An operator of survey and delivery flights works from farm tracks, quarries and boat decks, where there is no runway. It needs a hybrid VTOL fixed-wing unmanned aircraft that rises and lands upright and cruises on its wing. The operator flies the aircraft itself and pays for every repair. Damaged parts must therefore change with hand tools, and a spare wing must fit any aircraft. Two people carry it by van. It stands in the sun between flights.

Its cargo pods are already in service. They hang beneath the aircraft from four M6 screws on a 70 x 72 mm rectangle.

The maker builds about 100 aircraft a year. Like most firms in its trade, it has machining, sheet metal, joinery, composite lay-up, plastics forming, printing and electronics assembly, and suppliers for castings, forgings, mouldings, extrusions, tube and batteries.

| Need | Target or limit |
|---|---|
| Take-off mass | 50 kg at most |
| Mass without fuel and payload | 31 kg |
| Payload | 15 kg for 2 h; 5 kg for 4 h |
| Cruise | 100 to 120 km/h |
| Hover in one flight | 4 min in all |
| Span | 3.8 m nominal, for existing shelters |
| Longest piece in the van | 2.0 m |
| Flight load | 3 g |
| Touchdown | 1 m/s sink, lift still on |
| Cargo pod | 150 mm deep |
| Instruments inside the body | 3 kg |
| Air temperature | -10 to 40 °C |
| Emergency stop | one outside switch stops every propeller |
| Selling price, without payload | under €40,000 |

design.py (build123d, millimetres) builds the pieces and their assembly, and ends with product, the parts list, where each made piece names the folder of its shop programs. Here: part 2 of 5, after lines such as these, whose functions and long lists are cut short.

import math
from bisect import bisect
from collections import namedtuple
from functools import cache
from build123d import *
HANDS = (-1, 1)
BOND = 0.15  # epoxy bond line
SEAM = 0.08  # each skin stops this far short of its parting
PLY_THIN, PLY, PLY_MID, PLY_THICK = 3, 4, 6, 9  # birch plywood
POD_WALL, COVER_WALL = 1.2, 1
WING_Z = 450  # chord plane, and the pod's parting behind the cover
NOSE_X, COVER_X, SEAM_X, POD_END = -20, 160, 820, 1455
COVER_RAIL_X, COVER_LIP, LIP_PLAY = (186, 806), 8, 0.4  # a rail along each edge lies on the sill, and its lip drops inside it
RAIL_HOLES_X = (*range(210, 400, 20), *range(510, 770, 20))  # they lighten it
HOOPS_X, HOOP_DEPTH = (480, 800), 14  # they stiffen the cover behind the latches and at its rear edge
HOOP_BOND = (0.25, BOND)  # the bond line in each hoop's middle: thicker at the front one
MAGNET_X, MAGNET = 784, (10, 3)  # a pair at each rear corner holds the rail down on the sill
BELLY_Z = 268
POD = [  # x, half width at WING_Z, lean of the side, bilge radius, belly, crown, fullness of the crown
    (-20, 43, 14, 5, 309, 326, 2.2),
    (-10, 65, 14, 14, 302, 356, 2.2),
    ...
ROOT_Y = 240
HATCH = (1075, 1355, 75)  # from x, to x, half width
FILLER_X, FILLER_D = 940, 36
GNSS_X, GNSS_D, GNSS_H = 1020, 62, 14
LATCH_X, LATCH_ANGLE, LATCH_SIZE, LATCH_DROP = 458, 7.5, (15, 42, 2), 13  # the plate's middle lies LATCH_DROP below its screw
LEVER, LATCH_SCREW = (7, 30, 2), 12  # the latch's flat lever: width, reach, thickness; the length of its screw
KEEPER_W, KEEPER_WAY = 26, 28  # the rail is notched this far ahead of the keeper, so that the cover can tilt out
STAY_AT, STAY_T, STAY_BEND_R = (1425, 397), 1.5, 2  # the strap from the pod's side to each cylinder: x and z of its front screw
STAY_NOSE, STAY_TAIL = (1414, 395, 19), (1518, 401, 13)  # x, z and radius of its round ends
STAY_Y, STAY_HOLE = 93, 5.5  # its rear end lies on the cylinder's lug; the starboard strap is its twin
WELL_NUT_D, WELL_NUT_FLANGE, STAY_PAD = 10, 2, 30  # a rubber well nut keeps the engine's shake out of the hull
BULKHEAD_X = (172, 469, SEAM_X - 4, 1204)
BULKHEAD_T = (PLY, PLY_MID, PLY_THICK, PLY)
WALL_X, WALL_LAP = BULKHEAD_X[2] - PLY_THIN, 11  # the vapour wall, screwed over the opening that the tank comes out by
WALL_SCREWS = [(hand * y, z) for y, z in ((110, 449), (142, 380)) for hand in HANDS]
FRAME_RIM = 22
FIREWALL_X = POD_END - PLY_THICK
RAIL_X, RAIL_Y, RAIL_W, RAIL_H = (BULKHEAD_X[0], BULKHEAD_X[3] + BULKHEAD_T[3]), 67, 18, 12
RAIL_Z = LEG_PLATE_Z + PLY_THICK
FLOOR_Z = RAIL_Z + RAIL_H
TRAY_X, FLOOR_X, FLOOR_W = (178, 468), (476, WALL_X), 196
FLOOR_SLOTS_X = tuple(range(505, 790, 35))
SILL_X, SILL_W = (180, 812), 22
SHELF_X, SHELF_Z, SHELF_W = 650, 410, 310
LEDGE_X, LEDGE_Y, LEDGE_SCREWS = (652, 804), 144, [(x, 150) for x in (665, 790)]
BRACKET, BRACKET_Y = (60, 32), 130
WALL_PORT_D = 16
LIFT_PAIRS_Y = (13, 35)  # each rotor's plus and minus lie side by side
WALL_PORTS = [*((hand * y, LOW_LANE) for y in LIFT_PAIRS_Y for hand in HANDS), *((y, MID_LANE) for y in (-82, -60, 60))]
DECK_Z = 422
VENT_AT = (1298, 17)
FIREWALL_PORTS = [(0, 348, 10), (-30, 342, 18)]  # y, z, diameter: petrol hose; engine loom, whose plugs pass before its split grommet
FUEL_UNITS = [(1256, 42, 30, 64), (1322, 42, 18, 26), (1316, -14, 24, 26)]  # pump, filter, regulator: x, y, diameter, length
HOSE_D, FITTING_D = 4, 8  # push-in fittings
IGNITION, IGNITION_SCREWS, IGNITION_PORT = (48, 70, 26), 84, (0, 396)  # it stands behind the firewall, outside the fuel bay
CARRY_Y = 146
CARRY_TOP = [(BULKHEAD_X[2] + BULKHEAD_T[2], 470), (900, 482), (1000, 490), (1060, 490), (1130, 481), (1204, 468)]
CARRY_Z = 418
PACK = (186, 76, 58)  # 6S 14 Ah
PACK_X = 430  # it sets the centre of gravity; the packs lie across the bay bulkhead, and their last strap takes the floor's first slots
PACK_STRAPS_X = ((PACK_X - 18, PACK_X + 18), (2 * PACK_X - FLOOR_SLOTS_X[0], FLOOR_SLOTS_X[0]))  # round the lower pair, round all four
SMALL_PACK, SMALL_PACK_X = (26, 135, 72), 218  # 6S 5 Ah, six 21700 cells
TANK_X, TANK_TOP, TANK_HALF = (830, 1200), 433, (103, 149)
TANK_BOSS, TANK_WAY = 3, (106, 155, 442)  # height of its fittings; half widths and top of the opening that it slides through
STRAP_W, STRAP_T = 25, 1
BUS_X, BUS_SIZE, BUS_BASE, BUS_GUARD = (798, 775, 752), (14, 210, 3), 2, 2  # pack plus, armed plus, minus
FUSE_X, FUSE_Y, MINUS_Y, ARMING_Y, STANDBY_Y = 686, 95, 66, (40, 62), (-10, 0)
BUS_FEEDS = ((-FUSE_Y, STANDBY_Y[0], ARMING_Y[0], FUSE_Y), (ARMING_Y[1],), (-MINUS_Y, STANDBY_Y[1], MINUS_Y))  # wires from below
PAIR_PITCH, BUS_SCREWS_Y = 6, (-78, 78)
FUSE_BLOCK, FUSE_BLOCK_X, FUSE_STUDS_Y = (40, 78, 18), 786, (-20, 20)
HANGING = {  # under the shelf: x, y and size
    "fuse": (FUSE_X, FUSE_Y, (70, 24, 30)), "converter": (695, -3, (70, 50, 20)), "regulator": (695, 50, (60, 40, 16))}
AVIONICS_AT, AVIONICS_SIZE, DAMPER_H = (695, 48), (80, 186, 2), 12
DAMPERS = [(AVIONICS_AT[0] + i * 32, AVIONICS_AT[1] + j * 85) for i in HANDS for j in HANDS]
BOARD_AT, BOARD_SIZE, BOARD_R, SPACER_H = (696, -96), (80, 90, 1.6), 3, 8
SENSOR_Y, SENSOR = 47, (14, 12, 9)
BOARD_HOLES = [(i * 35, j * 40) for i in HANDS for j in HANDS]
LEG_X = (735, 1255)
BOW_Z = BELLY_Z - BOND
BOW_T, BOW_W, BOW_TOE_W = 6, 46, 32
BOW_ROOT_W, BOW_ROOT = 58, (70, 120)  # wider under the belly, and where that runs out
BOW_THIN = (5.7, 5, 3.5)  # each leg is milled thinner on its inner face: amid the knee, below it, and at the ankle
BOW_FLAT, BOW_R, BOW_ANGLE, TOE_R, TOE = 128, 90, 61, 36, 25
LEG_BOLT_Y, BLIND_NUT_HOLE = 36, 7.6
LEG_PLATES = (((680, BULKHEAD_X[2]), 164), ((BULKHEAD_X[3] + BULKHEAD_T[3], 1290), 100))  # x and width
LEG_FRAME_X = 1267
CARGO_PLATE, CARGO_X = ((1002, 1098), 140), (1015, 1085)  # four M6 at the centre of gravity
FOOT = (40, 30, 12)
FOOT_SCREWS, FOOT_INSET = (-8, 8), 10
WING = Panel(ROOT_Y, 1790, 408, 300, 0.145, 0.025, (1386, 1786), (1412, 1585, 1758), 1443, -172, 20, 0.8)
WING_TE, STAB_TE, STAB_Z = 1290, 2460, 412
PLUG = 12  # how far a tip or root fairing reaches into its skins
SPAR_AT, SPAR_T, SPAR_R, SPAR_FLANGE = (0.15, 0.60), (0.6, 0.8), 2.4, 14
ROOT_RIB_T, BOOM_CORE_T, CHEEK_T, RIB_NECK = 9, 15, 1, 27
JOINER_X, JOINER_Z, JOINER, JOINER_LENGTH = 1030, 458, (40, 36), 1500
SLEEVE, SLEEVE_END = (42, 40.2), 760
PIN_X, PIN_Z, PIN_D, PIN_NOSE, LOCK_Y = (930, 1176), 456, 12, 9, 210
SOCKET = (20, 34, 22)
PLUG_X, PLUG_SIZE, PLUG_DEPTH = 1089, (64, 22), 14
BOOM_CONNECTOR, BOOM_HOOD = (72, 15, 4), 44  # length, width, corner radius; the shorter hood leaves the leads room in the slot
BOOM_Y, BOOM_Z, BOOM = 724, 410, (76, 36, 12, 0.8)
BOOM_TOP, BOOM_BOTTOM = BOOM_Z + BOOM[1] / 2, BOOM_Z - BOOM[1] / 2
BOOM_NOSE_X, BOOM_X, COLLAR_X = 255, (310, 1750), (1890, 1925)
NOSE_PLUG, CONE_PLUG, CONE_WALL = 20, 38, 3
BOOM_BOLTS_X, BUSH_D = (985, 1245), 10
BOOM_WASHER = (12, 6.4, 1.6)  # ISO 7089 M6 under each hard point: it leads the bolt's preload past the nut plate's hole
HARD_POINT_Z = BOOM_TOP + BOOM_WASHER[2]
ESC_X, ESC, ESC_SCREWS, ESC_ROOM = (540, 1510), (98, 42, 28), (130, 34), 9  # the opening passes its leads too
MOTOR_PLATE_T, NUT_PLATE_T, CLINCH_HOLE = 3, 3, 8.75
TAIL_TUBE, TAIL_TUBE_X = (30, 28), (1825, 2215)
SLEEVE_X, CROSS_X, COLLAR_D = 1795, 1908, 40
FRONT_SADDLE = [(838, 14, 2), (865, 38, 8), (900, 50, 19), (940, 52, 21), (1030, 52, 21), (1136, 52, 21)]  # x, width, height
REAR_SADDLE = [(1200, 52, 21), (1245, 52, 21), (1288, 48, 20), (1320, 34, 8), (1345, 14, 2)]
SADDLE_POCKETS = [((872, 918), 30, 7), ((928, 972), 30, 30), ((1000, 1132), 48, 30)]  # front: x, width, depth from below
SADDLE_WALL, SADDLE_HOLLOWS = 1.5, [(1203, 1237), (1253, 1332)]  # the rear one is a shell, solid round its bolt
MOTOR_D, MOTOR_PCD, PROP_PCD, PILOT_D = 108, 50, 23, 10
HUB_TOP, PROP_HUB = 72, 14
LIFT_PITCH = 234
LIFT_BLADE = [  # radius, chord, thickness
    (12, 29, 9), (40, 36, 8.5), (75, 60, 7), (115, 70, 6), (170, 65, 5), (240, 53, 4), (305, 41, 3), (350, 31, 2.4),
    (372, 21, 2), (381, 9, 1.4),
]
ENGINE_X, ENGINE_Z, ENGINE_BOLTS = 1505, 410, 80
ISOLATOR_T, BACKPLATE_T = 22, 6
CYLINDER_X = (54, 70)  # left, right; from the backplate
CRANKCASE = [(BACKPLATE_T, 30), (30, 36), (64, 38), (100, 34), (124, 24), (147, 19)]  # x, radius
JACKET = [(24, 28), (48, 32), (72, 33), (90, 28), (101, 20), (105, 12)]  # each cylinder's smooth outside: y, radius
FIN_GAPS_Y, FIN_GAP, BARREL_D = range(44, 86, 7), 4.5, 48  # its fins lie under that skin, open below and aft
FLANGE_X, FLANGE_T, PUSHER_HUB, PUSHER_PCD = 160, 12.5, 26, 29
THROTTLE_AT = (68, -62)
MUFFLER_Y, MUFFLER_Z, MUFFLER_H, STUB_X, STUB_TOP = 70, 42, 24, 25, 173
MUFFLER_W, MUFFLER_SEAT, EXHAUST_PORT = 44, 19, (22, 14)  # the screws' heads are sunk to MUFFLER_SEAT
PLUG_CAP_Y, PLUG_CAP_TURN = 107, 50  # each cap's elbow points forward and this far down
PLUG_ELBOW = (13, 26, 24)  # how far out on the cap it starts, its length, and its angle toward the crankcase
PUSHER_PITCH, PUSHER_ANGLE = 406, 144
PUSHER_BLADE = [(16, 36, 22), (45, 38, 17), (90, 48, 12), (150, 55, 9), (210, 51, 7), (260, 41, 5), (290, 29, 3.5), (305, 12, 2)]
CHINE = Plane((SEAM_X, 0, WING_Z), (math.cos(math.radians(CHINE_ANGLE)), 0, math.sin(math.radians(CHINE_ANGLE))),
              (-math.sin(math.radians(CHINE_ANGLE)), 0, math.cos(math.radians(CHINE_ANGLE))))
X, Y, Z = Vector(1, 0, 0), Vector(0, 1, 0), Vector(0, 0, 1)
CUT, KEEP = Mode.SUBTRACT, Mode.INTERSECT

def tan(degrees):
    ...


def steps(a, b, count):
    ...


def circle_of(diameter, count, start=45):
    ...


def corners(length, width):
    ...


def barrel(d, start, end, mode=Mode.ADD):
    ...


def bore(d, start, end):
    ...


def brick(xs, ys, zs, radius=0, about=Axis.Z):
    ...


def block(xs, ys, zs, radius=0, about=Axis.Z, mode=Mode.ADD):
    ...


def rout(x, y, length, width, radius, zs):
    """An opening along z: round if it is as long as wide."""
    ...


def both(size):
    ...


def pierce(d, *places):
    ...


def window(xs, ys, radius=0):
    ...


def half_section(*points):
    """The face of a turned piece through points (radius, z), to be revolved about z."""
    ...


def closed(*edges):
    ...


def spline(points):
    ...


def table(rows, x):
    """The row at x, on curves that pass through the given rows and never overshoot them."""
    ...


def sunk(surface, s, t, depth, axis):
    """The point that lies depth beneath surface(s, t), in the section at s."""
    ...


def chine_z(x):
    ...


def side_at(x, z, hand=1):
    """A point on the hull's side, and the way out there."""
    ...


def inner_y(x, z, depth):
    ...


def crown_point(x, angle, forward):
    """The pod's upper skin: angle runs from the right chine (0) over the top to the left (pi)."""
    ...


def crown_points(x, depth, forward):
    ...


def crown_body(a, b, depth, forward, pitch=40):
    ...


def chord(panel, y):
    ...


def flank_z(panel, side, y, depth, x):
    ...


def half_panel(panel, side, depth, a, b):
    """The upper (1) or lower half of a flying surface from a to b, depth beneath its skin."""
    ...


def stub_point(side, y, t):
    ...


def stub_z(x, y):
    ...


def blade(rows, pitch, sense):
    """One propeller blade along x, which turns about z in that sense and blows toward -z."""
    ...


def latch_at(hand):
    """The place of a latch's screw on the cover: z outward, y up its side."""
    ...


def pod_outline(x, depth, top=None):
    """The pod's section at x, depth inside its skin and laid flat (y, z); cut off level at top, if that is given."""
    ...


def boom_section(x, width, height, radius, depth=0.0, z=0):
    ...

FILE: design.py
@cache
def make_boom_cone():
    width, height, radius, wall = BOOM
    start, end = BOOM_X[1], COLLAR_X[0]
    rows = [(start, width, height, radius), (start + 35, 71, height, 14), (start + 70, 56, 36.5, 16.5),
            (start + 105, 43, 37.5, 18), (end, 38, 38, 18.8)]
    with BuildPart() as cone:
        loft([boom_section(*row) for row in rows])
        extrude(boom_section(start, width, height, radius, wall + BOND), CONE_PLUG, dir=-X)
        loft([*(boom_section(x, *rows[0][1:], wall + BOND + CONE_WALL) for x in (start - CONE_PLUG - 1, start + 2)),
              boom_section(SLEEVE_X - 2, 64, height, 15, CONE_WALL)], ruled=True, mode=CUT)
        bore(33.2, (SLEEVE_X, 0, 0), (end, 0, 0))
        bore(26, (SLEEVE_X - 3, 0, 0), (SLEEVE_X + 1, 0, 0))
    return cone.part


@cache
def make_saddle(rear):
    """The fairing between boom and wing; z = 0 is the boom's top."""
    rows = (FRONT_SADDLE, REAR_SADDLE)[rear]
    under = Pos(WING_TE, -BOOM_Y, WING_Z - BOOM_TOP) * half_panel(WING, -1, -0.25, BOOM_Y - 40, BOOM_Y + 40)
    wing = Solid.extrude(under.faces().sort_by(Axis.Y)[0], Y * 80)
    arch = lambda x, width, height: closed(spline([(x, width / 2 * f, height * g)
                                                   for f, g in ((1, 0), (0.94, 0.5), (0.72, 0.9), (0, 1), (-0.72, 0.9),
                                                                (-0.94, 0.5), (-1, 0))]))
    sizes = [(x, *table(rows, x)) for x in steps(rows[0][0], rows[-1][0], 12)]
    with BuildPart() as saddle:
        add(Solid.make_loft([arch(*size) for size in sizes]))
        add(wing, mode=CUT)
        if rear:
            room = Pos(0, 0, -1) * Solid.make_loft([arch(x, width - 2 * SADDLE_WALL, height + 1 - SADDLE_WALL) for x, width, height in sizes])
            for xs in SADDLE_HOLLOWS:
                add(room.intersect(brick(xs, both(BOOM[0]), both(60))).solid().cut(Pos(0, 0, -SADDLE_WALL) * wing), mode=CUT)
        else:
            for xs, width, depth in SADDLE_POCKETS:
                block(xs, both(width), (-1, depth), 6, mode=CUT)
        for x in BOOM_BOLTS_X:
            bore(BUSH_D + 0.4, (x, 0, -1), (x, 0, 30))
            bore(BOOM_WASHER[0] + 0.4, (x, 0, -1), (x, 0, BOOM_WASHER[2] + 0.9))
    return saddle.part


def bow_lengths():
    """The straight length of a leg, and the y at which its toe begins."""
    a, big, small = math.radians(BOW_ANGLE), BOW_R + BOW_T / 2, TOE_R + BOW_T / 2
    leg = (BOW_Z - BOW_T - FOOT[2] - (big + small) * (1 - math.cos(a))) / math.sin(a)
    return leg, BOW_FLAT + (big + small) * math.sin(a) + leg * math.cos(a)


def bow_sides():
    """Knee and heel as (y, z): three points of each one's upper face, then three of its lower. The leg's taper runs out in the heel."""
    a, toe, drop = math.radians(BOW_ANGLE), bow_lengths()[1], BOW_Z - FOOT[2]
    big, small = BOW_R + BOW_T, TOE_R + BOW_T
    run_out = a - math.acos((TOE_R + BOW_THIN[2]) / small)
    knee = [(BOW_FLAT + (big - t) * math.sin(a * f), (big - t) * math.cos(a * f) - big)
            for depths in ((0, 0, 0), (BOW_T, *BOW_THIN[:2])) for t, f in zip(depths, (0, 0.5, 1))]
    heel = [(toe - r * math.sin(turn * f), small - drop - r * math.cos(turn * f))
            for r, turn in ((TOE_R, a), (small, run_out)) for f in (1, 0.5, 0)]
    return knee, heel


@cache
def make_landing_bow():
    """z = 0 is the belly."""
    (leg, toe), (knee, heel) = bow_lengths(), bow_sides()
    a, drop = math.radians(BOW_ANGLE), BOW_Z - FOOT[2]
    with BuildPart() as bow:
        with BuildSketch(Plane.YZ):
            with BuildLine():
                Polyline(knee[3], (0, -BOW_T), (0, 0), knee[0])
                for arc in (knee[:3], knee[3:], heel[:3], heel[3:]):
                    ThreePointArc(*arc)
                Line(knee[2], heel[0])
                Line(knee[5], heel[3])
                Polyline(heel[2], (toe + TOE, BOW_T - drop), (toe + TOE, -drop), heel[5])
            make_face()
        extrude(amount=BOW_W / 2, both=True)
        with BuildSketch(Plane.XY.offset(-BOW_T)):
            edge = [(BOW_ROOT_W / 2, 0), (BOW_ROOT_W / 2, BOW_ROOT[0]), (BOW_W / 2, BOW_ROOT[1])]
            Polygon(*edge, *((-x, y) for x, y in edge[::-1]), align=None)
        extrude(amount=BOW_T)
        shin = Plane((0, *knee[2]), X, (0, math.sin(a), math.cos(a)))
        for hand in HANDS:
            with BuildSketch(shin):
                Polygon(*[(hand * BOW_W / 2, 0), (hand * BOW_TOE_W / 2, leg), (hand * BOW_TOE_W / 2, leg + 90), (hand * BOW_W, leg + 90),
                          (hand * BOW_W, 0)][::hand], align=None)
            extrude(amount=60, both=True, mode=CUT)
        bore(6.6, (0, LEG_BOLT_Y, 1), (0, LEG_BOLT_Y, -10))
        for x in FOOT_SCREWS:
            bore(4.5, (x, toe + TOE - FOOT_INSET, 10 - drop), (x, toe + TOE - FOOT_INSET, -1 - drop))
        mirror(about=Plane.XZ)
    return bow.part


@cache
def make_foot():
    length, width, height = FOOT
    with BuildPart() as foot:
        with BuildSketch(Plane.XY.offset(height)):
            RectangleRounded(length, width, 7)
        extrude(amount=-height, taper=5)
        fillet(foot.edges().group_by(Axis.Z)[0], 2)
        for x in FOOT_SCREWS:
            bore(4.2, (x, 0, 0), (x, 0, height))
            bore(11, (x, 0, 0), (x, 0, height - 3))
    return foot.part


# ---------------------------------------------------------------- lift motor (bought; z = 0 is the boom's top)

@cache
def make_motor_base():
    with BuildPart() as base:
        revolve(half_section((13, 0), (34, 0), (34, 7), (33, 8), (19, 8), (19, 14), (17, 14), (17, 33), (12, 33), (12, 27), (10.5, 27),
                             (10.5, 11), (12, 11), (12, 5), (13, 5)), Axis.Z)
        for x, y in circle_of(MOTOR_PCD, 4):
            bore(4, (x, y, 0), (x, y, 8))
    return base.part


@cache
def make_motor_stator():
    with BuildPart() as stator:
        with BuildSketch(Plane.XY.offset(14)):
            Circle(45)
            Circle(17, mode=CUT)
            with PolarLocations(40, 36):
                Rectangle(14, 2.6, mode=CUT)
            with PolarLocations(24.5, 6):
                Circle(5, mode=CUT)
        extrude(amount=16)
    return stator.part


@cache
def make_motor_winding():
    with BuildPart() as winding:
        with BuildSketch(Plane.XY.offset(14)):
            with PolarLocations(38.5, 36):
                Rectangle(9, 2.4)
        extrude(amount=16)
        for a, b in ((30, 34), (14, 10)):
            revolve(half_section((33, a), (44, a), (44, (a + b) / 2), (42, b), (35, b), (33, (a + b) / 2)), Axis.Z)
    return winding.part


@cache
def make_motor_bearing():  # 6901
    with BuildPart() as bearing:
        revolve(half_section((6, 0), (7.9, 0), (7.9, 0.4), (10.4, 0.4), (10.4, 0), (12, 0), (12, 6), (10.4, 6), (10.4, 5.6), (7.9, 5.6),
                             (7.9, 6), (6, 6)), Axis.Z)
    return bearing.part


@cache
def make_motor_shaft():
    with BuildPart() as shaft:
        revolve(half_section((0, 2), (6, 2), (6, 3.8), (4.5, 3.8), (4.5, 5), (6, 5), (6, 33), (7.8, 33), (7.8, 38), (6, 38),
                             (6, 60), (0, 60)), Axis.Z)
    return shaft.part


@cache
def make_motor_circlip():  # DIN 6799 9
    with BuildPart() as clip:
        with BuildSketch(Plane.XY.offset(3.85)):
            Circle(9.25)
            Circle(4.5, mode=CUT)
            window((0, 10), both(7.6))
        extrude(amount=1.1)
    return clip.part


@cache
def make_motor_ring():
    with BuildPart() as ring:
        revolve(half_section((48.5, 9), (MOTOR_D / 2 - 1, 9), (MOTOR_D / 2, 10), (MOTOR_D / 2, 38), (48.5, 38)), Axis.Z)
        with BuildSketch(Plane.XY.offset(13)):  # 42 magnets
            with PolarLocations(47.3, 42):
                Rectangle(3.4, 5.4)
        extrude(amount=18)
    return ring.part


@cache
def make_motor_cap():
    with BuildPart() as cap:
        revolve(half_section((6, 38), (MOTOR_D / 2, 38), (MOTOR_D / 2, 40), (MOTOR_D / 2 - 3, 42), (25, 44), (6, 44)), Axis.Z)
        with BuildSketch(Plane.XY.offset(37)):
            with PolarLocations(43, 4, 20):
                SlotOverall(14, 4.5, rotation=90)
        extrude(amount=8, mode=CUT)
    return cap.part


@cache
def make_motor_hub():
    with BuildPart() as hub:
        revolve(half_section((6, 44), (23, 44), (23, 47), (21, 49), (21, HUB_TOP), (PILOT_D / 2 - 0.02, HUB_TOP),
                             (PILOT_D / 2 - 0.02, HUB_TOP + 9),
                             (PILOT_D / 2 - 1, HUB_TOP + 10), (0, HUB_TOP + 10), (0, 60), (6, 60)), Axis.Z)
        for x, y in circle_of(PROP_PCD, 4):
            bore(4, (x, y, HUB_TOP - 11), (x, y, HUB_TOP))
    return hub.part


def propeller_body(rows, pitch, sense, hub_d, hub_t, pcd, holes, hole_d):
    with BuildPart() as propeller:
        Cylinder(hub_d / 2, hub_t, rotation=(0, 0, 90), align=(Align.CENTER, Align.CENTER, Align.MIN))
        for angle in (0, 180):
            add(Pos(0, 0, hub_t / 2) * Rot(0, 0, angle) * blade(rows, pitch, sense))
        for a, b in ((0, -10), (hub_t, hub_t + 10)):
            bore(hub_d - 2, (0, 0, a), (0, 0, b))
        bore(PILOT_D, (0, 0, -1), (0, 0, hub_t + 1))
        for x, y in circle_of(pcd, holes):
            bore(hole_d, (x, y, -1), (x, y, hub_t + 1))
    return propeller.part


@cache
def make_lift_propeller(sense):
    return propeller_body(LIFT_BLADE, LIFT_PITCH, sense, 46, PROP_HUB, PROP_PCD, 4, 4.2)


@cache
def make_pusher_propeller():
    return propeller_body(PUSHER_BLADE, PUSHER_PITCH, -1, 52, PUSHER_HUB, PUSHER_PCD, 6, 5.2)


@cache
def make_prop_washer(d, thick, pcd, holes, hole_d):
    with BuildPart() as washer:
        revolve(half_section((0, 0), (d / 2, 0), (d / 2, thick - 0.8), (d / 2 - 0.8, thick), (0, thick)), Axis.Z)
        for x, y in circle_of(pcd, holes):
            bore(hole_d, (x, y, 0), (x, y, thick))
    return washer.part


# ---------------------------------------------------------------- engine (bought; x = 0 is its mounting face)

def muffler_screws(hand):
    return [(CYLINDER_X[hand > 0] + 3, hand * (MUFFLER_Y + dy)) for dy in both(MUFFLER_W - 16)]


def lug_hole(hand):
    """The mouth and the floor of the tapped hole for the stay."""
    return [(STAY_TAIL[0] - ENGINE_X, hand * y, STAY_TAIL[1] - ENGINE_Z) for y in (STAY_Y, STAY_Y - 11)]


def smooth_section(rows, less=0):
    """The face of a smooth round casting through rows (z, radius), to be revolved about z."""
    side = Edge.make_spline([(r - less, 0, z) for z, r in rows])
    ends = [side @ 1, (0, 0, rows[-1][0]), (0, 0, rows[0][0]), side @ 0]
    return Face(Wire([side, *Wire.make_polygon(ends, close=False).edges()]))


def cylinder_body(hand):
    """A cylinder with its exhaust neck and its lug, in the engine's frame, with its axis at CYLINDER_X."""
    x, across = CYLINDER_X[hand > 0], Axis((0, 0, 0), Y * hand)
    lying = Rot(-90 * hand, 0, 0)
    with BuildPart(mode=Mode.PRIVATE) as air:
        for y in FIN_GAPS_Y:
            barrel(80, (0, hand * y, 0), (0, hand * (y + FIN_GAP), 0))
        with BuildPart(mode=CUT):
            block((-50, 14), both(240), (-16, 50))
            revolve(lying * smooth_section(JACKET, 2), across, mode=CUT)
        bore(BARREL_D, (0, 0, 0), (0, hand * PLUG_CAP_Y, 0))
    lug_x, _, lug_z = lug_hole(hand)[0]
    with BuildPart(mode=Mode.PRIVATE) as cylinder:
        revolve(lying * smooth_section(JACKET), across)
        add(air.part, mode=CUT)
        barrel(18, (0, hand * JACKET[-2][0], 0), (0, hand * PLUG_CAP_Y, 0))
        necks = [(6, 52, 38, 16), (26, 44, 42, 14), (MUFFLER_Z, 40, 42, 10)]
        for z, length, width, radius in necks:
            with BuildSketch(Plane.XY.offset(z)):
                with Locations((0, hand * MUFFLER_Y)):
                    RectangleRounded(length, width, radius)
        loft()
        block((lug_x - x - 8, -20), (hand * (STAY_Y - 14), hand * STAY_Y), (lug_z - 8, lug_z + 8), 7, Axis.Y)
    return Pos(x, 0, 0) * cylinder.part


@cache
def make_engine():
    x_t, z_t = THROTTLE_AT
    with BuildPart() as engine:
        block((0, BACKPLATE_T), both(ENGINE_BOLTS + 18), both(ENGINE_BOLTS + 18), 9, Axis.X)
        revolve(Rot(0, 90, 0) * smooth_section(CRANKCASE), Axis.X)
        for hand, x in zip(HANDS, CYLINDER_X):
            add(cylinder_body(hand))
            rout(x, hand * MUFFLER_Y, *EXHAUST_PORT, 4, (BARREL_D / 2 + 2, MUFFLER_Z))
            for screw_x, screw_y in muffler_screws(hand):
                bore(5, (screw_x, screw_y, MUFFLER_Z - 13), (screw_x, screw_y, MUFFLER_Z))
            bore(5, *lug_hole(hand))
        block((x_t - 20, x_t + 20), both(40), (-30, z_t - 16), 12)
        barrel(36, (x_t, 0, z_t - 16), (x_t, 0, z_t - 28))
        barrel(12, (x_t - 34, 0, z_t), (x_t - 18, 0, z_t))  # injector
        bore(26, (x_t, 0, z_t - 28), (x_t, 0, -25))
        bore(6.05, (x_t, -20, z_t), (x_t, 18, z_t))
        bore(58, (26, 0, 0), (96, 0, 0))
        bore(20.05, (12, 0, 0), (FLANGE_X, 0, 0))
        for y, z in corners(ENGINE_BOLTS, ENGINE_BOLTS):
            bore(6.6, (0, y, z), (BACKPLATE_T, y, z))
    return engine.part


@cache
def make_crankshaft():
    with BuildPart() as crank:
        barrel(20, (13, 0, 0), (FLANGE_X - 12, 0, 0))
        for x in (42, 58, 74):  # webs
            barrel(52, (x, 0, 0), (x + 8, 0, 0))
        barrel(44, (FLANGE_X - FLANGE_T, 0, 0), (FLANGE_X, 0, 0))
        barrel(PILOT_D - 0.04, (FLANGE_X, 0, 0), (FLANGE_X + PUSHER_HUB - 4, 0, 0))
        for at in flange_holes():
            bore(5, at, at - X * FLANGE_T)
    return crank.part


def flange_holes():
    return [place.position - Vector(ENGINE_X, 0, ENGINE_Z) for place in pusher_screws(0)]


def pusher_seat():
    """The propeller's frame on the crank flange: z forward, the way it pulls."""
    return Pos(ENGINE_X + FLANGE_X + PUSHER_HUB, 0, ENGINE_Z) * Rot(PUSHER_ANGLE - 90, 0, 0) * Rot(0, -90, 0)


def pusher_screws(rise):
    return [pusher_seat() * Pos(x, y, PUSHER_HUB - rise) * Rot(180, 0, 0) for x, y in circle_of(PUSHER_PCD, 6)]


def plug_cap_at(hand):
    """z outward, and x away from the elbow."""
    return ENGINE_AT * Location(Plane((CYLINDER_X[hand > 0], hand * PLUG_CAP_Y, 0), X.rotate(Axis.Y, -PLUG_CAP_TURN), Y * hand))


def plug_elbow(reach):
    """A point on the axis of a cap's elbow."""
    return Z * PLUG_ELBOW[0] - X.rotate(Axis.Y, -PLUG_ELBOW[2]) * reach


@cache
def make_plug_cap():
    with BuildPart() as cap:
        revolve(half_section((0, 0), (11, 0), (12, 8), (20, 21), (21, 25), (19, 28), (15, 28), (12, 23), (0, 23)), Axis.Z)
        barrel(13, plug_elbow(0), plug_elbow(PLUG_ELBOW[1]))
    return cap.part


@cache
def make_throttle_servo():
    with BuildPart() as servo:
        block((-12, 24), (-50, -20), both(16), 2, Axis.Y)
        bore(6.05, (0, -28, 0), (0, -20, 0))
    return servo.part

@cache
def make_butterfly():
    with BuildPart() as butterfly:
        barrel(6, (0, -27.9, 0), (0, 17.9, 0))
        barrel(25.4, (0, 0, -0.5), (0, 0, 0.5))
    return butterfly.part


@cache
def make_muffler(hand):
    x, y, wall = CYLINDER_X[hand > 0], hand * MUFFLER_Y, 1.5
    stub, top = (STUB_X, hand * (MUFFLER_Y - 5)), MUFFLER_Z + MUFFLER_H

    def can(inset):
        box = brick((STUB_X - 19 + inset, x + 30 - inset), [y + dy for dy in both(MUFFLER_W - 2 * inset)],
                    (MUFFLER_Z + inset, top - inset), 10 - inset)
        return box.fillet(3 - inset / 2, box.edges().group_by(Axis.Z)[-1])
    with BuildPart() as muffler:
        add(can(0))
        add(Pos(*stub, 0) * Solid.revolve(half_section((0, top - 1), (14, top - 1), (15, top + 20), (15, STUB_TOP - 30), (12, STUB_TOP),
                                                       (0, STUB_TOP)), 360, Axis.Z))
        add(can(wall), mode=CUT)
        bore(20, (*stub, top - 6), (*stub, STUB_TOP))
        rout(x, y, *EXHAUST_PORT, 4, (MUFFLER_Z, MUFFLER_Z + 3))
        for at in muffler_screws(hand):
            barrel(11, (*at, MUFFLER_Z), (*at, top - 1))
            bore(5.5, (*at, MUFFLER_Z), (*at, top))
            bore(9, (*at, MUFFLER_Z + MUFFLER_SEAT), (*at, top))
    return muffler.part


# ---------------------------------------------------------------- pod frames

FIT, CLOSE_FIT = POD_WALL + BOND, POD_WALL + 0.05  # below the skin's outside; the latter for a square edge on a slanting skin


def tank_way(lap=0):
    """The opening that the tank slides through, grown by lap; laid flat as (y, z)."""
    low, high, top = TANK_WAY
    with BuildSketch(mode=Mode.PRIVATE) as way:
        Polygon((-low, FLOOR_Z), (low, FLOOR_Z), (high, top), (-high, top), align=None)
        fillet(way.vertices(), 24)
        if lap:
            offset(amount=lap)
    return way.sketch


def rail_notches(low=RAIL_Z, high=RAIL_Z + 30):
    for hand in HANDS:
        window((hand * (RAIL_Y - RAIL_W / 2 - 0.1), hand * (RAIL_Y + RAIL_W / 2 + 0.1)), (low, high))


@cache
def make_bulkhead(k):
    """Two open ones in the nose, and one at each end of the tank; laid flat as (y, z)."""
    x = BULKHEAD_X[k] + BULKHEAD_T[k] * (k > 1)
    top = chine_z(x) - PLY - 0.2 if k < 2 else None
    with BuildPart() as bulkhead:
        with BuildSketch(mode=Mode.PRIVATE) as way:
            add(tank_way() if k == 2 else Face(pod_outline(x, FIT + FRAME_RIM, top and top + 10)))
            if k == 3:
                with Locations((0, 366)):
                    RectangleRounded(250, 200, 30, mode=KEEP)
        with BuildSketch():
            add(Face(pod_outline(x, FIT, top)))
            add(way.sketch, mode=CUT)
            rail_notches()
            if k == 2:
                pierce(WALL_PORT_D, *WALL_PORTS)
                pierce(3.4, *WALL_SCREWS)
            if k == 3:
                window(both(2 * HATCH[2] + 22), (486, 560), 4)
        extrude(amount=BULKHEAD_T[k])
    return bulkhead.part


@cache
def make_vapour_wall():
    """Shuts the fuel bay off from packs, bus bars and arming plug; laid flat as (y, z). It lies on a bead of peelable sealant"""
    with BuildPart() as wall:
        with BuildSketch():
            add(tank_way(WALL_LAP))
            rail_notches(BELLY_Z, FLOOR_Z + 0.1)
            pierce(3.4, *WALL_SCREWS)
        extrude(amount=PLY_THIN)
    return wall.part


@cache
def make_cargo_frame():
    """Hangs the rails and the cargo plate from the hull's sides and the carry plates; laid flat as (y, z)."""
    with BuildPart() as frame:
        with BuildSketch():
            add(Face(pod_outline(CARGO_PLATE[0][0], FIT, CARRY_Z)))
            add(tank_way(), mode=CUT)
            rail_notches()
        extrude(amount=PLY_MID)
    return frame.part


def ignition_screws():
    return [(0, ENGINE_Z + z) for z in both(IGNITION_SCREWS)]


@cache
def make_firewall():
    with BuildPart() as firewall:
        with BuildSketch():
            add(Face(pod_outline(POD_END, FIT)))
            pierce(BLIND_NUT_HOLE, *((y, ENGINE_Z + z) for y, z in corners(ENGINE_BOLTS, ENGINE_BOLTS)))
            for y, z, d in FIREWALL_PORTS:
                pierce(d, (y, z))
            pierce(14, IGNITION_PORT)
            pierce(3.4, *ignition_screws())
        extrude(amount=PLY_THICK)
    return firewall.part


def deck_outline(xs, z, depth=FIT):
    """A level deck between the hull's sides."""
    right = [Vector(x, inner_y(x, z, depth)) for x in steps(*xs, 16)]
    left = [Vector(p.X, -p.Y) for p in right[::-1]]
    return Face(closed(spline(left), Edge.make_line(left[-1], right[0]), spline(right)).fix_degenerate_edges(1e-4))


@cache
def make_shelf():
    with BuildPart() as shelf:
        with BuildSketch():
            with Locations(((SHELF_X + WALL_X) / 2, 0)):
                Rectangle(WALL_X - SHELF_X, SHELF_W)
            pierce(12, *bus_feeds(), *fuse_studs())
            pierce(4.5, *bus_screws())
            pierce(3.4, *DAMPERS, *board_screws(), *hanging_screws(), *ledge_screws())
        extrude(amount=PLY)
    return shelf.part


def ledge_screws():
    return [(x, hand * y) for hand in HANDS for x, y in LEDGE_SCREWS]


@cache
def make_shelf_ledge():
    with BuildPart() as ledge:
        with BuildSketch():
            add(deck_outline(LEDGE_X, SHELF_Z - 2 * PLY, CLOSE_FIT))
            window((SHELF_X - 10, SEAM_X), (-300, LEDGE_Y))
            pierce(3.4, *LEDGE_SCREWS)
        extrude(amount=PLY)
    return ledge.part


@cache
def make_shelf_bracket():
    """Ties the shelf to the vapour wall; laid flat as (x, z) from the corner between them."""
    length, height = BRACKET
    with BuildPart() as bracket:
        with BuildSketch():
            Polygon((-length, 0), (0, 0), (0, height), (-8, height), (-length, 8), align=None)
        extrude(amount=PLY)
    return bracket.part


def fuel_screws(x, y, d, _):
    return [(x, y + hand * (d / 2 + 5)) for hand in HANDS]


@cache
def make_engine_deck():
    with BuildPart() as deck:
        with BuildSketch():
            add(deck_outline((BULKHEAD_X[3] + BULKHEAD_T[3], FIREWALL_X), DECK_Z - PLY))
            pierce(10, VENT_AT)
            pierce(3.4, *(at for unit in FUEL_UNITS for at in fuel_screws(*unit)))
            window((1222, 1288), (-40, 6), 14)
            window((1348, 1424), both(150), 20)
            window((1222, 1300), (78, 122), 14)
            window((FIREWALL_X - 7, FIREWALL_X + 7), both(ENGINE_BOLTS + 28), 3)  # to pass the firewall's nuts
        extrude(amount=PLY)
    return deck.part


def along_chine(x):
    return (x - SEAM_X) / CHINE.x_dir.X


def sill_edge(x, inset=0):
    """A point of the sill in the chine's plane, inset from its edge on the hull."""
    p = CHINE.from_local_coords((along_chine(x), 0, -PLY))
    return Vector(along_chine(x), inner_y(p.X, p.Z, FIT) - inset)


def cover_side(x, height):
    """The cover's inside at that height above the chine, in the chine's plane."""
    angle = 0
    for _ in range(6):
        p = CHINE.to_local_coords(sunk(lambda s, t: crown_point(s, t, True), x, angle, COVER_WALL + BOND, X))
        angle += (height - p.Z) / 200
    return Vector(p.X, p.Y)


def strip_face(outer, inner):
    return Face(closed(spline(outer), Edge.make_line(outer[-1], inner[-1]), spline(inner[::-1])))


def magnet_at():
    return sill_edge(MAGNET_X, SILL_W / 2)


@cache
def make_sill():
    """In the chine's plane; z = 0 is its underside."""
    with BuildPart() as sill:
        with BuildSketch():
            add(strip_face(*([sill_edge(x, inset) for x in steps(*SILL_X, 12)] for inset in (0, SILL_W))))
            pierce(MAGNET[0] + 0.2, magnet_at())
        extrude(amount=PLY)
    return sill.part


def lip_edge(inset):
    return [sill_edge(x, SILL_W + LIP_PLAY + inset) for x in steps(*COVER_RAIL_X, 12)]


@cache
def make_cover_rail():
    """Bonded along the cover's edge; in the chine's plane."""
    latch = CHINE.to_local_coords(latch_at(1).position).X
    with BuildPart() as rail:
        with BuildSketch():
            add(strip_face([cover_side(x, PLY_THIN) for x in steps(*COVER_RAIL_X, 12)], lip_edge(COVER_LIP)))
            window((latch - KEEPER_W / 2 - KEEPER_WAY, latch + KEEPER_W / 2 + 3), (sill_edge(LATCH_X, SILL_W - 1).Y, 300), 4)
            pierce(MAGNET[0] + 0.2, magnet_at())
            pierce(11, *(sill_edge(x, SILL_W / 2 + 1) for x in RAIL_HOLES_X))
        extrude(amount=PLY_THIN)
    return rail.part


@cache
def make_cover_lip():
    with BuildPart() as lip:
        extrude(strip_face(lip_edge(0), lip_edge(COVER_LIP)), PLY, dir=Z)
    return lip.part


@cache
def make_cover_hoop(k):
    """Stands on both rails, under the cover's skin; laid flat as (y, z)."""
    x = HOOPS_X[k] + PLY / 2
    arch = lambda depth: Face(Plane.YZ.offset(x).to_local_coords(closed(spline(crown_points(x, depth, True)))))
    with BuildPart() as hoop:
        with BuildSketch():
            add(arch(COVER_WALL + HOOP_BOND[k]))
            add(arch(FIT + HOOP_DEPTH), mode=CUT)
            window(both(2 * ROOT_Y), (BELLY_Z, chine_z(HOOPS_X[k] + PLY) + PLY_THIN / CHINE.z_dir.Z))
        extrude(amount=PLY)
    return hoop.part


def floor_screws(xs):
    """Two pairs in the tray or the floor, clear of the lift packs and of the shelf."""
    ahead, behind = (PACK_X + dx for dx in both(PACK[0] + 40))
    return [(x, hand * RAIL_Y) for x in ((xs[0] + 10, ahead) if xs == TRAY_X else (behind, SHELF_X - 22)) for hand in HANDS]


@cache
def make_rail():
    with BuildPart() as rail:
        block(RAIL_X, both(RAIL_W), (0, RAIL_H))
        for x, _ in (floor_screws(TRAY_X) + floor_screws(FLOOR_X))[::2]:
            bore(2.1, (x, 0, 0), (x, 0, RAIL_H))
    return rail.part


@cache
def make_floor(xs, slots):
    """Battery tray or payload floor, with pairs of strap slots at (x, y)."""
    with BuildPart() as floor:
        with BuildSketch():
            with Locations((sum(xs) / 2, 0)):
                RectangleRounded(xs[1] - xs[0], FLOOR_W, 8)
            for x, y in slots:
                for hand in HANDS:
                    window((x - STRAP_W / 2 - 1.5, x + STRAP_W / 2 + 1.5), (hand * (y - 2), hand * (y + 3)), 2)
            for x in steps(xs[0] + 38, xs[1] - 38, 4):
                window((x - 17, x + 17), both(96), 14)
        extrude(amount=PLY)
        with Locations(*((x, y, PLY) for x, y in floor_screws(xs))):
            CounterSinkHole(1.6, 3, PLY, 90)
    return floor.part


STRAP_Y = RAIL_Y + RAIL_W / 2 + 1.5


def make_battery_tray():
    return make_floor(TRAY_X, tuple((x, STRAP_Y) for x in (SMALL_PACK_X, *PACK_STRAPS_X[0], PACK_STRAPS_X[1][0])))


def make_payload_floor():
    return make_floor(FLOOR_X, tuple((x, STRAP_Y) for x in FLOOR_SLOTS_X))


@cache
def make_belly_plate(xs, width, *bolts_x):
    with BuildPart() as plate:
        with BuildSketch():
            with Locations((sum(xs) / 2, 0)):
                RectangleRounded(xs[1] - xs[0], width, 3)
            pierce(BLIND_NUT_HOLE, *((x, hand * LEG_BOLT_Y) for x in bolts_x for hand in HANDS))
            for a, b in ((xs[0] + 12, bolts_x[0] - 18), (bolts_x[-1] + 18, xs[1] - 12)):
                if b - a > 20:
                    window((a, b), both(width - 64), 10)
        extrude(amount=PLY_THICK)
    return plate.part


def make_leg_plate(k):
    return make_belly_plate(*LEG_PLATES[k], LEG_X[k])


def make_cargo_plate():
    return make_belly_plate(*CARGO_PLATE, *CARGO_X)


@cache
def make_leg_frame():
    """Stands on the rear leg plate and leads a landing into the hull's sides; laid flat as (y, z)."""
    x, top = LEG_FRAME_X + PLY_MID, DECK_Z - PLY
    with BuildPart() as frame:
        with BuildSketch():
            add(Face(pod_outline(x, FIT, top)))
            add(Pos(0, PLY_THICK) * Face(pod_outline(x, FIT + FRAME_RIM, top)), mode=CUT)
            window(both(LEG_PLATES[1][1] + 0.2), (BELLY_Z, RAIL_Z))
        extrude(amount=PLY_MID)
    return frame.part


@cache
def make_carry_plate():
    """Carries the joiner's sleeve between the tank's bulkheads; laid flat as (x, z)."""
    with BuildPart() as plate:
        with BuildSketch():
            Polygon((CARRY_TOP[0][0], CARRY_Z), (CARRY_TOP[-1][0], CARRY_Z), *CARRY_TOP[::-1], align=None)
            pierce(SLEEVE[0] + 0.2, (JOINER_X, JOINER_Z))
            window((PLUG_X - 30, PLUG_X + 30), (JOINER_Z - 12, JOINER_Z + 12), 8)
            pierce(30, (860, 448), (902, 450), (978, 453))
        extrude(amount=PLY)
    return plate.part


def root_openings(x0):
    """What passes both ribs of the root joint; x0 is the trailing edge's x in the rib's frame."""
    at = lambda x, z: (x - WING_TE + x0, z - WING_Z)
    pierce(SLEEVE[0] + 0.2, at(JOINER_X, JOINER_Z))
    pierce(PIN_D + 0.2, *(at(x, PIN_Z) for x in PIN_X))
    x, z = at(PLUG_X, JOINER_Z)
    window((x - PLUG_SIZE[0] / 2 - 0.1, x + PLUG_SIZE[0] / 2 + 0.1), (z - PLUG_SIZE[1] / 2 - 0.1, z + PLUG_SIZE[1] / 2 + 0.1), 3)
    window((at(955, 0)[0], at(998, 0)[0]), (-9, 24), 12)


@cache
def make_stub_rib():
    lower, upper = ([sunk(lambda s, u: stub_point(side, s, u), ROOT_Y, t, FIT, Y * side) for t in steps(0, 0.98, 18)] for side in HANDS)
    with BuildPart() as rib:
        with BuildSketch():
            add(Face(closed(spline([(p.X, p.Z) for p in lower[:0:-1] + upper]))))
            root_openings(WING_TE)
        extrude(amount=PLY_MID)
    return rib.part


STUB_WEB = ROOT_Y - PLY_MID - CARRY_Y - PLY


@cache
def make_stub_web():
    with BuildPart() as web:
        with BuildSketch():
            Rectangle(STUB_WEB, SOCKET[2])
        extrude(amount=PLY)
    return web.part


@cache
def make_pin_socket():
    """y = 0 is the face on the rib; the pin comes from +y."""
    lock = LOCK_Y - ROOT_Y + PLY_MID
    with BuildPart() as socket:
        block(both(SOCKET[0]), (-SOCKET[1], 0), both(SOCKET[2]))
        bore(PIN_D, (0, 0, 0), (0, -SOCKET[1], 0))
        add(Solid.make_cone(PIN_D / 2 + 0.8, PIN_D / 2, 0.8, Plane((0, 0, 0), z_dir=-Y)), mode=CUT)
        bore(5.5, (0, lock, -SOCKET[2]), (0, lock, SOCKET[2]))
    return socket.part


def lock_bush_length(k):
    return math.ceil(max(stub_z(PIN_X[k] + dx, LOCK_Y - 5) for dx in (-8, 0, 8)) + 0.3 - PIN_Z - SOCKET[2] / 2)


@cache
def make_bush(length, bore_d, head_d, head_h):
    """A top-hat bush with a conical head; z = 0 is its foot."""
    r = BUSH_D / 2
    with BuildPart() as bush:
        revolve(half_section((bore_d / 2, 0), (r - 0.4, 0), (r, 0.4), (r, length), (head_d / 2, length), (head_d / 2, length + 1),
                             (6, length + head_h), (bore_d / 2, length + head_h)), Axis.Z)
    return bush.part


LOCK_HEAD, HARD_HEAD = (18, 6), (16, 3)


def make_lock_bush(k):
    return make_bush(lock_bush_length(k), 5.5, *LOCK_HEAD)


def hard_point_length(k):
    return math.ceil(2 * (WING_Z + max(flank_z(WING, 1, BOOM_Y, 0, BOOM_BOLTS_X[k] - WING_TE + dx) for dx in (-8, 8)) + 0.3 - HARD_POINT_Z)) / 2


def make_hard_point(k):
    return make_bush(hard_point_length(k), 6.4, *HARD_HEAD)


@cache
def make_latch_plate():
    width, length, thick = LATCH_SIZE
    with BuildPart() as plate:
        with BuildSketch():
            with Locations((0, -LATCH_DROP)):
                RectangleRounded(width, length, 3)
            pierce(4.5, (0, 0))
        extrude(amount=thick)
    return plate.part


@cache
def make_latch_lever():
    """A screw whose head is a flat lever; z = 0 is the plate's face."""
    width, reach, thick = LEVER
    with BuildPart() as lever:
        with BuildSketch():
            Circle(5)
            with Locations((0, -reach / 2)):
                RectangleRounded(width, reach, 2)
        extrude(amount=thick)
        chamfer(lever.edges().group_by(Axis.Z)[-1], 0.5)
        barrel(4, (0, 0, 0), (0, 0, -LATCH_SCREW))
    return lever.part


KEEPER_FACE = COVER_WALL + BOND + 0.45


@cache
def make_latch_keeper(hand):
    with BuildPart() as keeper:
        add(latch_at(hand) * brick(both(KEEPER_W), (-55, 8), (-13, 0)))
        add(crown_body(60, SEAM_X + 40, COVER_WALL + BOND, True), mode=KEEP)
        split(bisect_by=CHINE)
        block((0, SEAM_X), both(2 * sill_edge(LATCH_X, SILL_W - 2).Y), (0, 600), mode=CUT)
        add(latch_at(hand) * Pos(0, 0, -15) * Solid.make_cylinder(2.5, 16), mode=CUT)
    return keeper.part


def stay_seat(hand):
    """The plane of the strap's front part, on the well nut's flange: x aft, z outward."""
    point, out = side_at(*STAY_AT, hand)
    return Plane(point + out * WELL_NUT_FLANGE, X - out * out.X, out)


def stay_knee(hand):
    """Where the strap's inner face turns onto the lug: a plane with x aft along the front part and y along the bend; the bend's angle."""
    seat = stay_seat(hand)
    aft = (X * seat.z_dir.X + Z * seat.z_dir.Z).normalized()
    aft = (aft - seat.z_dir * aft.dot(seat.z_dir)).normalized()
    return Plane(seat.origin + aft * (hand * STAY_Y - seat.origin.Y) / aft.Y, aft, seat.z_dir), seat.z_dir.get_angle(Y * hand)


def stay_outline():
    """The strap as it is seen from the side, as (x, z)."""
    (x0, z0, r0), (x1, z1, r1) = STAY_NOSE, STAY_TAIL
    run, spread = math.atan2(z1 - z0, x1 - x0), math.acos((r0 - r1) / math.hypot(x1 - x0, z1 - z0))
    arc = lambda x, z, r, *angles: Edge.make_three_point_arc(*((x + r * math.cos(run + a), z + r * math.sin(run + a)) for a in angles))
    nose, tail = arc(x0, z0, r0, spread, math.pi, -spread), arc(x1, z1, r1, -spread, 0, spread)
    return closed(nose, Edge.make_line(nose @ 1, tail @ 0), tail)


@cache
def make_engine_stay(hand):
    """Steadies the engine on its soft mounts, and keeps it from the propeller's way if one of them parts."""
    knee, angle = stay_knee(hand)
    section = Plane(knee.origin, knee.x_dir, -knee.y_dir)
    face = lambda t: [(-200, t), (-t * tan(angle / 2), t), (100 - t * tan(angle / 2), t + 100 * tan(angle))]
    with BuildPart() as stay:
        with BuildSketch(section):
            with BuildLine():
                FilletPolyline(*face(0), radius=STAY_BEND_R + STAY_T)
                FilletPolyline(*face(STAY_T), radius=STAY_BEND_R)
                for end in (0, -1):
                    Line(face(0)[end], face(STAY_T)[end])
            make_face()
        extrude(amount=120, both=True)
        extrude(Plane.XZ * Face(stay_outline()), 200, both=True, mode=KEEP)
        seat = stay_seat(hand)
        bore(STAY_HOLE, seat.origin - seat.z_dir, seat.origin + seat.z_dir * 4)
        bore(STAY_HOLE, *((STAY_TAIL[0], hand * (STAY_Y + dy), STAY_TAIL[1]) for dy in (-1, 4)))
    return stay.part


@cache
def make_stay_pad():
    """Backs the hull at the well nut."""
    with BuildPart() as pad:
        with BuildSketch():
            Circle(STAY_PAD / 2)
            Circle(WELL_NUT_D / 2, mode=CUT)
        extrude(amount=PLY)
    return pad.part


@cache
def make_standoff():
    length = ENGINE_X - POD_END - ISOLATOR_T
    with BuildPart() as standoff:
        revolve(half_section((3.3, 0), (9.5, 0), (10, 0.5), (10, 4), (8, 6), (8, length - 0.5), (7.5, length), (3.3, length)), Axis.Z)
    return standoff.part


# ---------------------------------------------------------------- supply and electronics

def bus_screws():
    return [(x, y) for x in BUS_X for y in BUS_SCREWS_Y]


def bus_feeds():
    """The bus bars' holes whose wires come from below."""
    return [(x, y) for x, ys in zip(BUS_X, BUS_FEEDS) for y in ys]


def bus_taps():
    """Those of the minus bar whose wires leave upward, for the rotors."""
    return [(BUS_X[2], hand * (y + PAIR_PITCH / 2)) for y in LIFT_PAIRS_Y for hand in HANDS]


def fuse_studs():
    return [(BUS_X[1], y) for y in FUSE_STUDS_Y]


def hanging_units():
    (x, y, size), *others = HANGING.values()
    return [(x, -y, size), (x, y, size), *others]


def hanging_screws():
    return [(x + dx, y) for x, y, size in hanging_units() for dx in both(size[0] - 18)]


def board_screws():
    return [(BOARD_AT[0] + x, BOARD_AT[1] + y) for x, y in BOARD_HOLES]


@cache
def make_bus_bar(k):
    with BuildPart() as bar:
        with BuildSketch():
            RectangleRounded(*BUS_SIZE[:2], 3)
            for d, places in ((7, bus_feeds()), (5.5, bus_taps() + fuse_studs())):
                for y in (y for x, y in places if x == BUS_X[k]):
                    pierce(3 if y in STANDBY_Y else d, (0, y))
            pierce(4.5, *((0, y) for y in BUS_SCREWS_Y))
        extrude(amount=BUS_SIZE[2])
    return bar.part


@cache
def make_bus_plate(upper):
    """The base under the bus bars, or the guard over them."""
    with BuildPart() as plate:
        with BuildSketch():
            with Locations((BUS_X[1], 0)):
                RectangleRounded(BUS_X[0] - BUS_X[2] + 22, BUS_SIZE[1] + 8, 4)
            pierce(11, *fuse_studs(), *(bus_taps() if upper else bus_feeds()))
            pierce(4.5, *bus_screws())
            if upper:
                rim = [size / 2 + 0.5 for size in SENSOR[:2]]
                window((BUS_X[1] - rim[0], BUS_X[1] + rim[0]), (SENSOR_Y - rim[1], SENSOR_Y + rim[1]), 2)
        extrude(amount=BUS_GUARD if upper else BUS_BASE)
    return plate.part


@cache
def make_hanging_unit(name):
    """A fuse holder, converter or regulator; z = 0 is the face that it hangs by."""
    length, width, height = HANGING[name][2]
    with BuildPart() as unit:
        block(both(length), both(width), (-height, 0), 3)
        for x in both(length - 18):
            bore(3, (x, 0, 0), (x, 0, -6))
    return unit.part


@cache
def make_fuse_block():
    """One fuse for each rotor; z = 0 is the armed bar, which its two feet are screwed to."""
    length, width, height = FUSE_BLOCK
    with BuildPart() as fuses:
        block([FUSE_BLOCK_X - BUS_X[1] + x for x in both(length)], both(width), (BUS_GUARD + 0.3, BUS_GUARD + height), 3)
        for y in FUSE_STUDS_Y:
            barrel(10, (0, y, 0), (0, y, BUS_GUARD + 1))
            bore(5, (0, y, 0), (0, y, 9))
    return fuses.part


@cache
def make_ignition_unit():
    with BuildPart() as unit:
        add(make_case(*IGNITION))
        block(both(16), both(IGNITION_SCREWS + 10), (0, 2), 4)
        for y in both(IGNITION_SCREWS):
            bore(3.4, (0, y, 0), (0, y, 2))
    return unit.part


@cache
def make_avionics_tray():
    with BuildPart() as tray:
        with BuildSketch():
            with Locations(AVIONICS_AT):
                RectangleRounded(*AVIONICS_SIZE[:2], 6)
            pierce(3.4, *DAMPERS)
        extrude(amount=AVIONICS_SIZE[2])
    return tray.part


@cache
def make_power_board():
    with BuildPart() as board:
        with BuildSketch():
            RectangleRounded(*BOARD_SIZE[:2], BOARD_R)
            pierce(3.2, *BOARD_HOLES)
        extrude(amount=BOARD_SIZE[2])
    return board.part


@cache
def make_case(length, width, height, radius=3):
    """A bought electronic unit in its case."""
    with BuildPart() as case:
        block(both(length), both(width), (0, height), radius)
        chamfer(case.edges().group_by(Axis.Z)[-1], 1)
    return case.part


@cache
def make_lift_pack():
    length, width, height = PACK
    with BuildPart() as pack:
        block(both(length), both(width), (0, height), 4, Axis.X)
        block((length / 2, length / 2 + 16), both(28), (height / 2 - 7, height / 2 + 7), 5, Axis.X)  # keyed socket
    return pack.part


@cache
def make_small_pack():
    with BuildPart() as pack:
        block(both(SMALL_PACK[0]), both(SMALL_PACK[1]), (0, SMALL_PACK[2]), 4, Axis.X)
    return pack.part


@cache
def make_controller():
    with BuildPart() as esc:
        block(both(ESC[0]), both(ESC[1]), (0, ESC[2]), 4)
        block(both(ESC_SCREWS[0] + 10), both(ESC[1] + 4), (-2, 0), 4)
        for y in steps(-18, 18, 8):
            block(both(ESC[0]), (y - 0.7, y + 0.7), (-6, -2))
        for x, y in corners(*ESC_SCREWS):
            bore(3.2, (x, y, -2), (x, y, 0))
    return esc.part


@cache
def make_root_connector(male):
    """A blind-mating connector with a row of four power contacts and a row of signal contacts; y = 0 is the root joint."""
    width, height = PLUG_SIZE
    rib, length = (ROOT_RIB_T + PLY_MID, 26) if male else (PLY_MID, 28)
    with BuildPart() as connector:
        block(both(width), (0, length), both(height), 3, Axis.Y)
        block(both(width + 6), (rib, rib + 2), both(height + 4), 3, Axis.Y)
        if male:
            block(both(width - 4), (-PLUG_DEPTH, 0), both(height - 4), 2, Axis.Y)
        else:
            block(both(width - 3.6), (0, PLUG_DEPTH + 0.5), both(height - 3.6), 2, Axis.Y, CUT)
    return connector.part


@cache
def make_boom_connector(male):
    """A blind-mating connector with four power contacts in line and signal contacts between them; z = 0 is the boom's top."""
    length, width, radius = BOOM_CONNECTOR
    with BuildPart() as connector:
        if male:
            block(both(length), both(width), (2, 40), radius)
            block(both(length - 4), both(width - 3), (2 - PLUG_DEPTH, 2), 2.5)
        else:
            block(both(length), both(width), (-15, 0), radius)
            block(both(BOOM_HOOD), both(width), (-31, -15), radius)
            block(both(length + 6), both(width), (0, 2), radius)
            block(both(length - 3.4), both(width - 2.4), (1.5 - PLUG_DEPTH, 2), 2.5, mode=CUT)
    return connector.part


@cache
def make_tail_connector(male):
    with BuildPart() as connector:
        if male:
            revolve(half_section((0, -8), (7.4, -8), (7.9, -7.5), (7.9, 0), (TAIL_TUBE[1] / 2 - 0.1, 0),
                                 (TAIL_TUBE[1] / 2 - 0.1, 20), (0, 20)), Axis.Z)
        else:
            revolve(half_section((0, -24), (11.9, -24), (11.9, 0), (8.6, 0), (8.1, -0.5), (8.1, -8.5), (0, -8.5)), Axis.Z)
    return connector.part


@cache
def make_gnss_antenna():
    with BuildPart() as antenna:
        barrel(GNSS_D, (0, 0, 0), (0, 0, GNSS_H))
        fillet(antenna.edges().sort_by(Axis.Z)[-1], 7)
    return antenna.part


@cache
def make_panel_part(*profile):
    """A bought round part, by its half section (radius, z)."""
    with BuildPart() as part:
        revolve(half_section(*profile), Axis.Z)
    return part.part


LINK_ANTENNA = ((0, -17), (6, -17), (6, 0), (14, 0), (13, 18), (9, 25), (8, 31), (15, 32), (17, 34), (17, 37), (15, 40), (0, 41))
IGNITION_SWITCH = ((0, -22), (5, -22), (5, -12), (6, -12), (6, 0), (8.5, 0), (8, 2), (5, 2), (5, 4), (0, 4))
ARMING_SOCKET = ((0, -26), (11, -26), (11, -14), (12, -14), (12, 0), (16, 0), (15.5, 2), (10, 2), (10, -10), (0, -10))
ARMING_PLUG = ((0, -10), (10, -10), (10, 2.2), (12, 2.2), (12, 10), (10, 12), (0, 12))
DAMPER = ((1.5, 0), (6, 0), (6, 2), (5, 6), (6, 10), (6, DAMPER_H), (1.5, DAMPER_H), (1.5, 7), (0, 7), (0, 5), (1.5, 5))
BLIND_NUT = ((3, -8), (3.75, -8), (3.75, 0), (9.5, 0), (9.5, 1.5), (3, 1.5))
ANCHOR_NUT = ((1.5, 0), (6, 0), (6, -1), (3, -1), (3, -5), (1.5, -5))
ISOLATOR = ((0, -10), (3, -10), (3, 0), (12.5, 0), (12.5, ISOLATOR_T), (3, ISOLATOR_T), (3, ISOLATOR_T - 7), (0, ISOLATOR_T - 7))
CLINCH_NUT = ((3, -1.4), (CLINCH_HOLE / 2, -1.4), (CLINCH_HOLE / 2, 0), (5.5, 0), (5.5, 4.1), (3, 4.1))
WELL_NUT = ((2.5, WELL_NUT_FLANGE), (8, WELL_NUT_FLANGE), (8, 0), (WELL_NUT_D / 2, 0), (WELL_NUT_D / 2, -FIT - PLY - 0.1),
            (6, -FIT - PLY - 0.1), (6, -8), (4.6, -10), (4.6, -14), (2.5, -14))  # as drawn up by its screw
PITOT = ((1, 0), (2, 0), (2, -FIT), (4, -FIT), (4, -2.5), (1.5, -2.5), (1.5, -12), (1, -12))
STATIC_FITTING = ((0.5, 0), (2, 0), (2, -POD_WALL - 0.1), (10, -POD_WALL - 0.1), (10, -2.5), (1.5, -2.5), (1.5, -12), (0.5, -12))


def make_grommet(hole, inside, wall):
    r = hole / 2
    return make_panel_part((inside / 2, 1.5), (r + 1.5, 1.5), (r + 2, 0), (r, 0), (r, -wall), (r + 2, -wall), (r + 1.5, -wall - 1.5),
                           (inside / 2, -wall - 1.5))


def make_deep_grommet(hole, inside):
    """For a 9 mm wall."""
    r = hole / 2
    return make_panel_part((inside / 2, 1.5), (r + 1.5, 1.5), (r + 2, 0), (r, 0), (r, -PLY_THICK), (r + 0.6, -PLY_THICK),
                           (r - 0.2, -PLY_THICK - 2), (inside / 2, -PLY_THICK - 2))


def tank_section(depth):
    low, high = FLOOR_Z, TANK_TOP
    with BuildSketch() as section:
        Polygon((-TANK_HALF[0], low), (TANK_HALF[0], low), (TANK_HALF[1], high), (-TANK_HALF[1], high), align=None)
        fillet(section.vertices(), 22)
        if depth:
            offset(amount=-depth)
    return section.sketch.face()


TANK_NIPPLES = [(1168, y) for y in (FUEL_UNITS[0][1], FUEL_UNITS[2][1], VENT_AT[1])]  # feed, return, vent
FILLER_Z = round(table(POD, FILLER_X)[4], 1)
NECK_D, NECK_BORE, NECK_TOP = 30, 26, 1.5

@cache
def make_tank():
    with BuildPart() as tank:
        extrude(Plane.YZ.offset(TANK_X[0]) * tank_section(0), TANK_X[1] - TANK_X[0], dir=X)
        extrude(Plane.YZ.offset(TANK_X[0] + 2) * tank_section(2), TANK_X[1] - TANK_X[0] - 4, dir=X, mode=CUT)
        barrel(NECK_D + 8, (FILLER_X, 0, TANK_TOP - 8), (FILLER_X, 0, TANK_TOP + TANK_BOSS))
        bore(NECK_D, (FILLER_X, 0, TANK_TOP - 9), (FILLER_X, 0, FILLER_Z))
        for at in TANK_NIPPLES:
            barrel(FITTING_D, (*at, TANK_TOP), (*at, TANK_TOP + TANK_BOSS))
            bore(2.5, (*at, TANK_TOP - 3), (*at, TANK_TOP + TANK_BOSS))
    return tank.part


NECK_LENGTH = FILLER_Z + NECK_TOP - TANK_TOP - TANK_BOSS
FILLER_NECK = ((NECK_BORE / 2, -10), (NECK_D / 2, -10), (NECK_D / 2, 0), (NECK_D / 2 + 2, 0), (NECK_D / 2 + 2, 2), (NECK_D / 2, 2),
               (NECK_D / 2, NECK_LENGTH), (NECK_BORE / 2, NECK_LENGTH))  # it unscrews through the shell, and frees the tank
FILLER_CAP = ((0, -10), (NECK_BORE / 2, -10), (NECK_BORE / 2, 0), (20.5, 0), (20.5, 1), (17, 2.5), (0, 3))


@cache
def make_strap(width=0, height=0):
    """A closed hook-and-loop strap round packs of that section, or round the tank, and under the rails; laid out as (y, z)."""
    with BuildPart() as strap:
        with BuildSketch():
            with BuildSketch(mode=Mode.PRIVATE) as load:
                if not width:
                    add(tank_section(0))
                else:
                    with Locations((0, FLOOR_Z + PLY + height / 2)):
                        RectangleRounded(width, height, 4)
                    with Locations((0, FLOOR_Z + PLY / 2)):
                        Rectangle(2 * STRAP_Y - 3, PLY)
                with Locations((0, RAIL_Z + 3)):
                    Rectangle(2 * RAIL_Y + RAIL_W, 6)
            lap = convex([e @ t for e in load.edges() for t in (steps(0, 1, 6) if e.geom_type == GeomType.CIRCLE else (0, 1))])
            add(Face(lap.offset_2d(STRAP_T + 0.15)))
            add(Face(lap.offset_2d(0.15, Kind.INTERSECTION)), mode=CUT)
        extrude(amount=STRAP_W / 2, both=True)
    return strap.part


def convex(points):
    """The outline that a taut band takes round points."""
    spots, band = sorted({(round(p.X, 2), round(p.Y, 2)) for p in points}), []
    for run in (spots, spots[::-1]):
        half = []
        for p in run:
            while len(half) > 1 and (half[-1][0] - half[-2][0]) * (p[1] - half[-2][1]) <= (half[-1][1] - half[-2][1]) * (p[0] - half[-2][0]):
                half.pop()
            half.append(p)
        band += half[:-1]
    return Wire.make_polygon(band)


@cache
def make_fuel_unit(d, length):
    """Pump, filter or regulator on its foot, with a fitting at each end."""
    with BuildPart() as unit:
        barrel(d, (-length / 2, 0, 16), (length / 2, 0, 16))
        barrel(FITTING_D, (-length / 2 - 5, 0, 16), (length / 2 + 5, 0, 16))
        block(both(14), both(d + 18), (0, 2), 3)
        block(both(14), both(d / 2), (0, 16))
        for _, y in fuel_screws(0, 0, d, length):
            bore(3.2, (0, y, 0), (0, y, 2))
    return unit.part


# ---------------------------------------------------------------- inside the flying surfaces

SPAR_Y = (ROOT_Y + ROOT_RIB_T + SEAM, WING.tip - PLUG - 1)


def web_x(k, y):
    """The face of a spar's web that looks into the wing box."""
    return (SPAR_AT[k] - 1) * chord(WING, y)
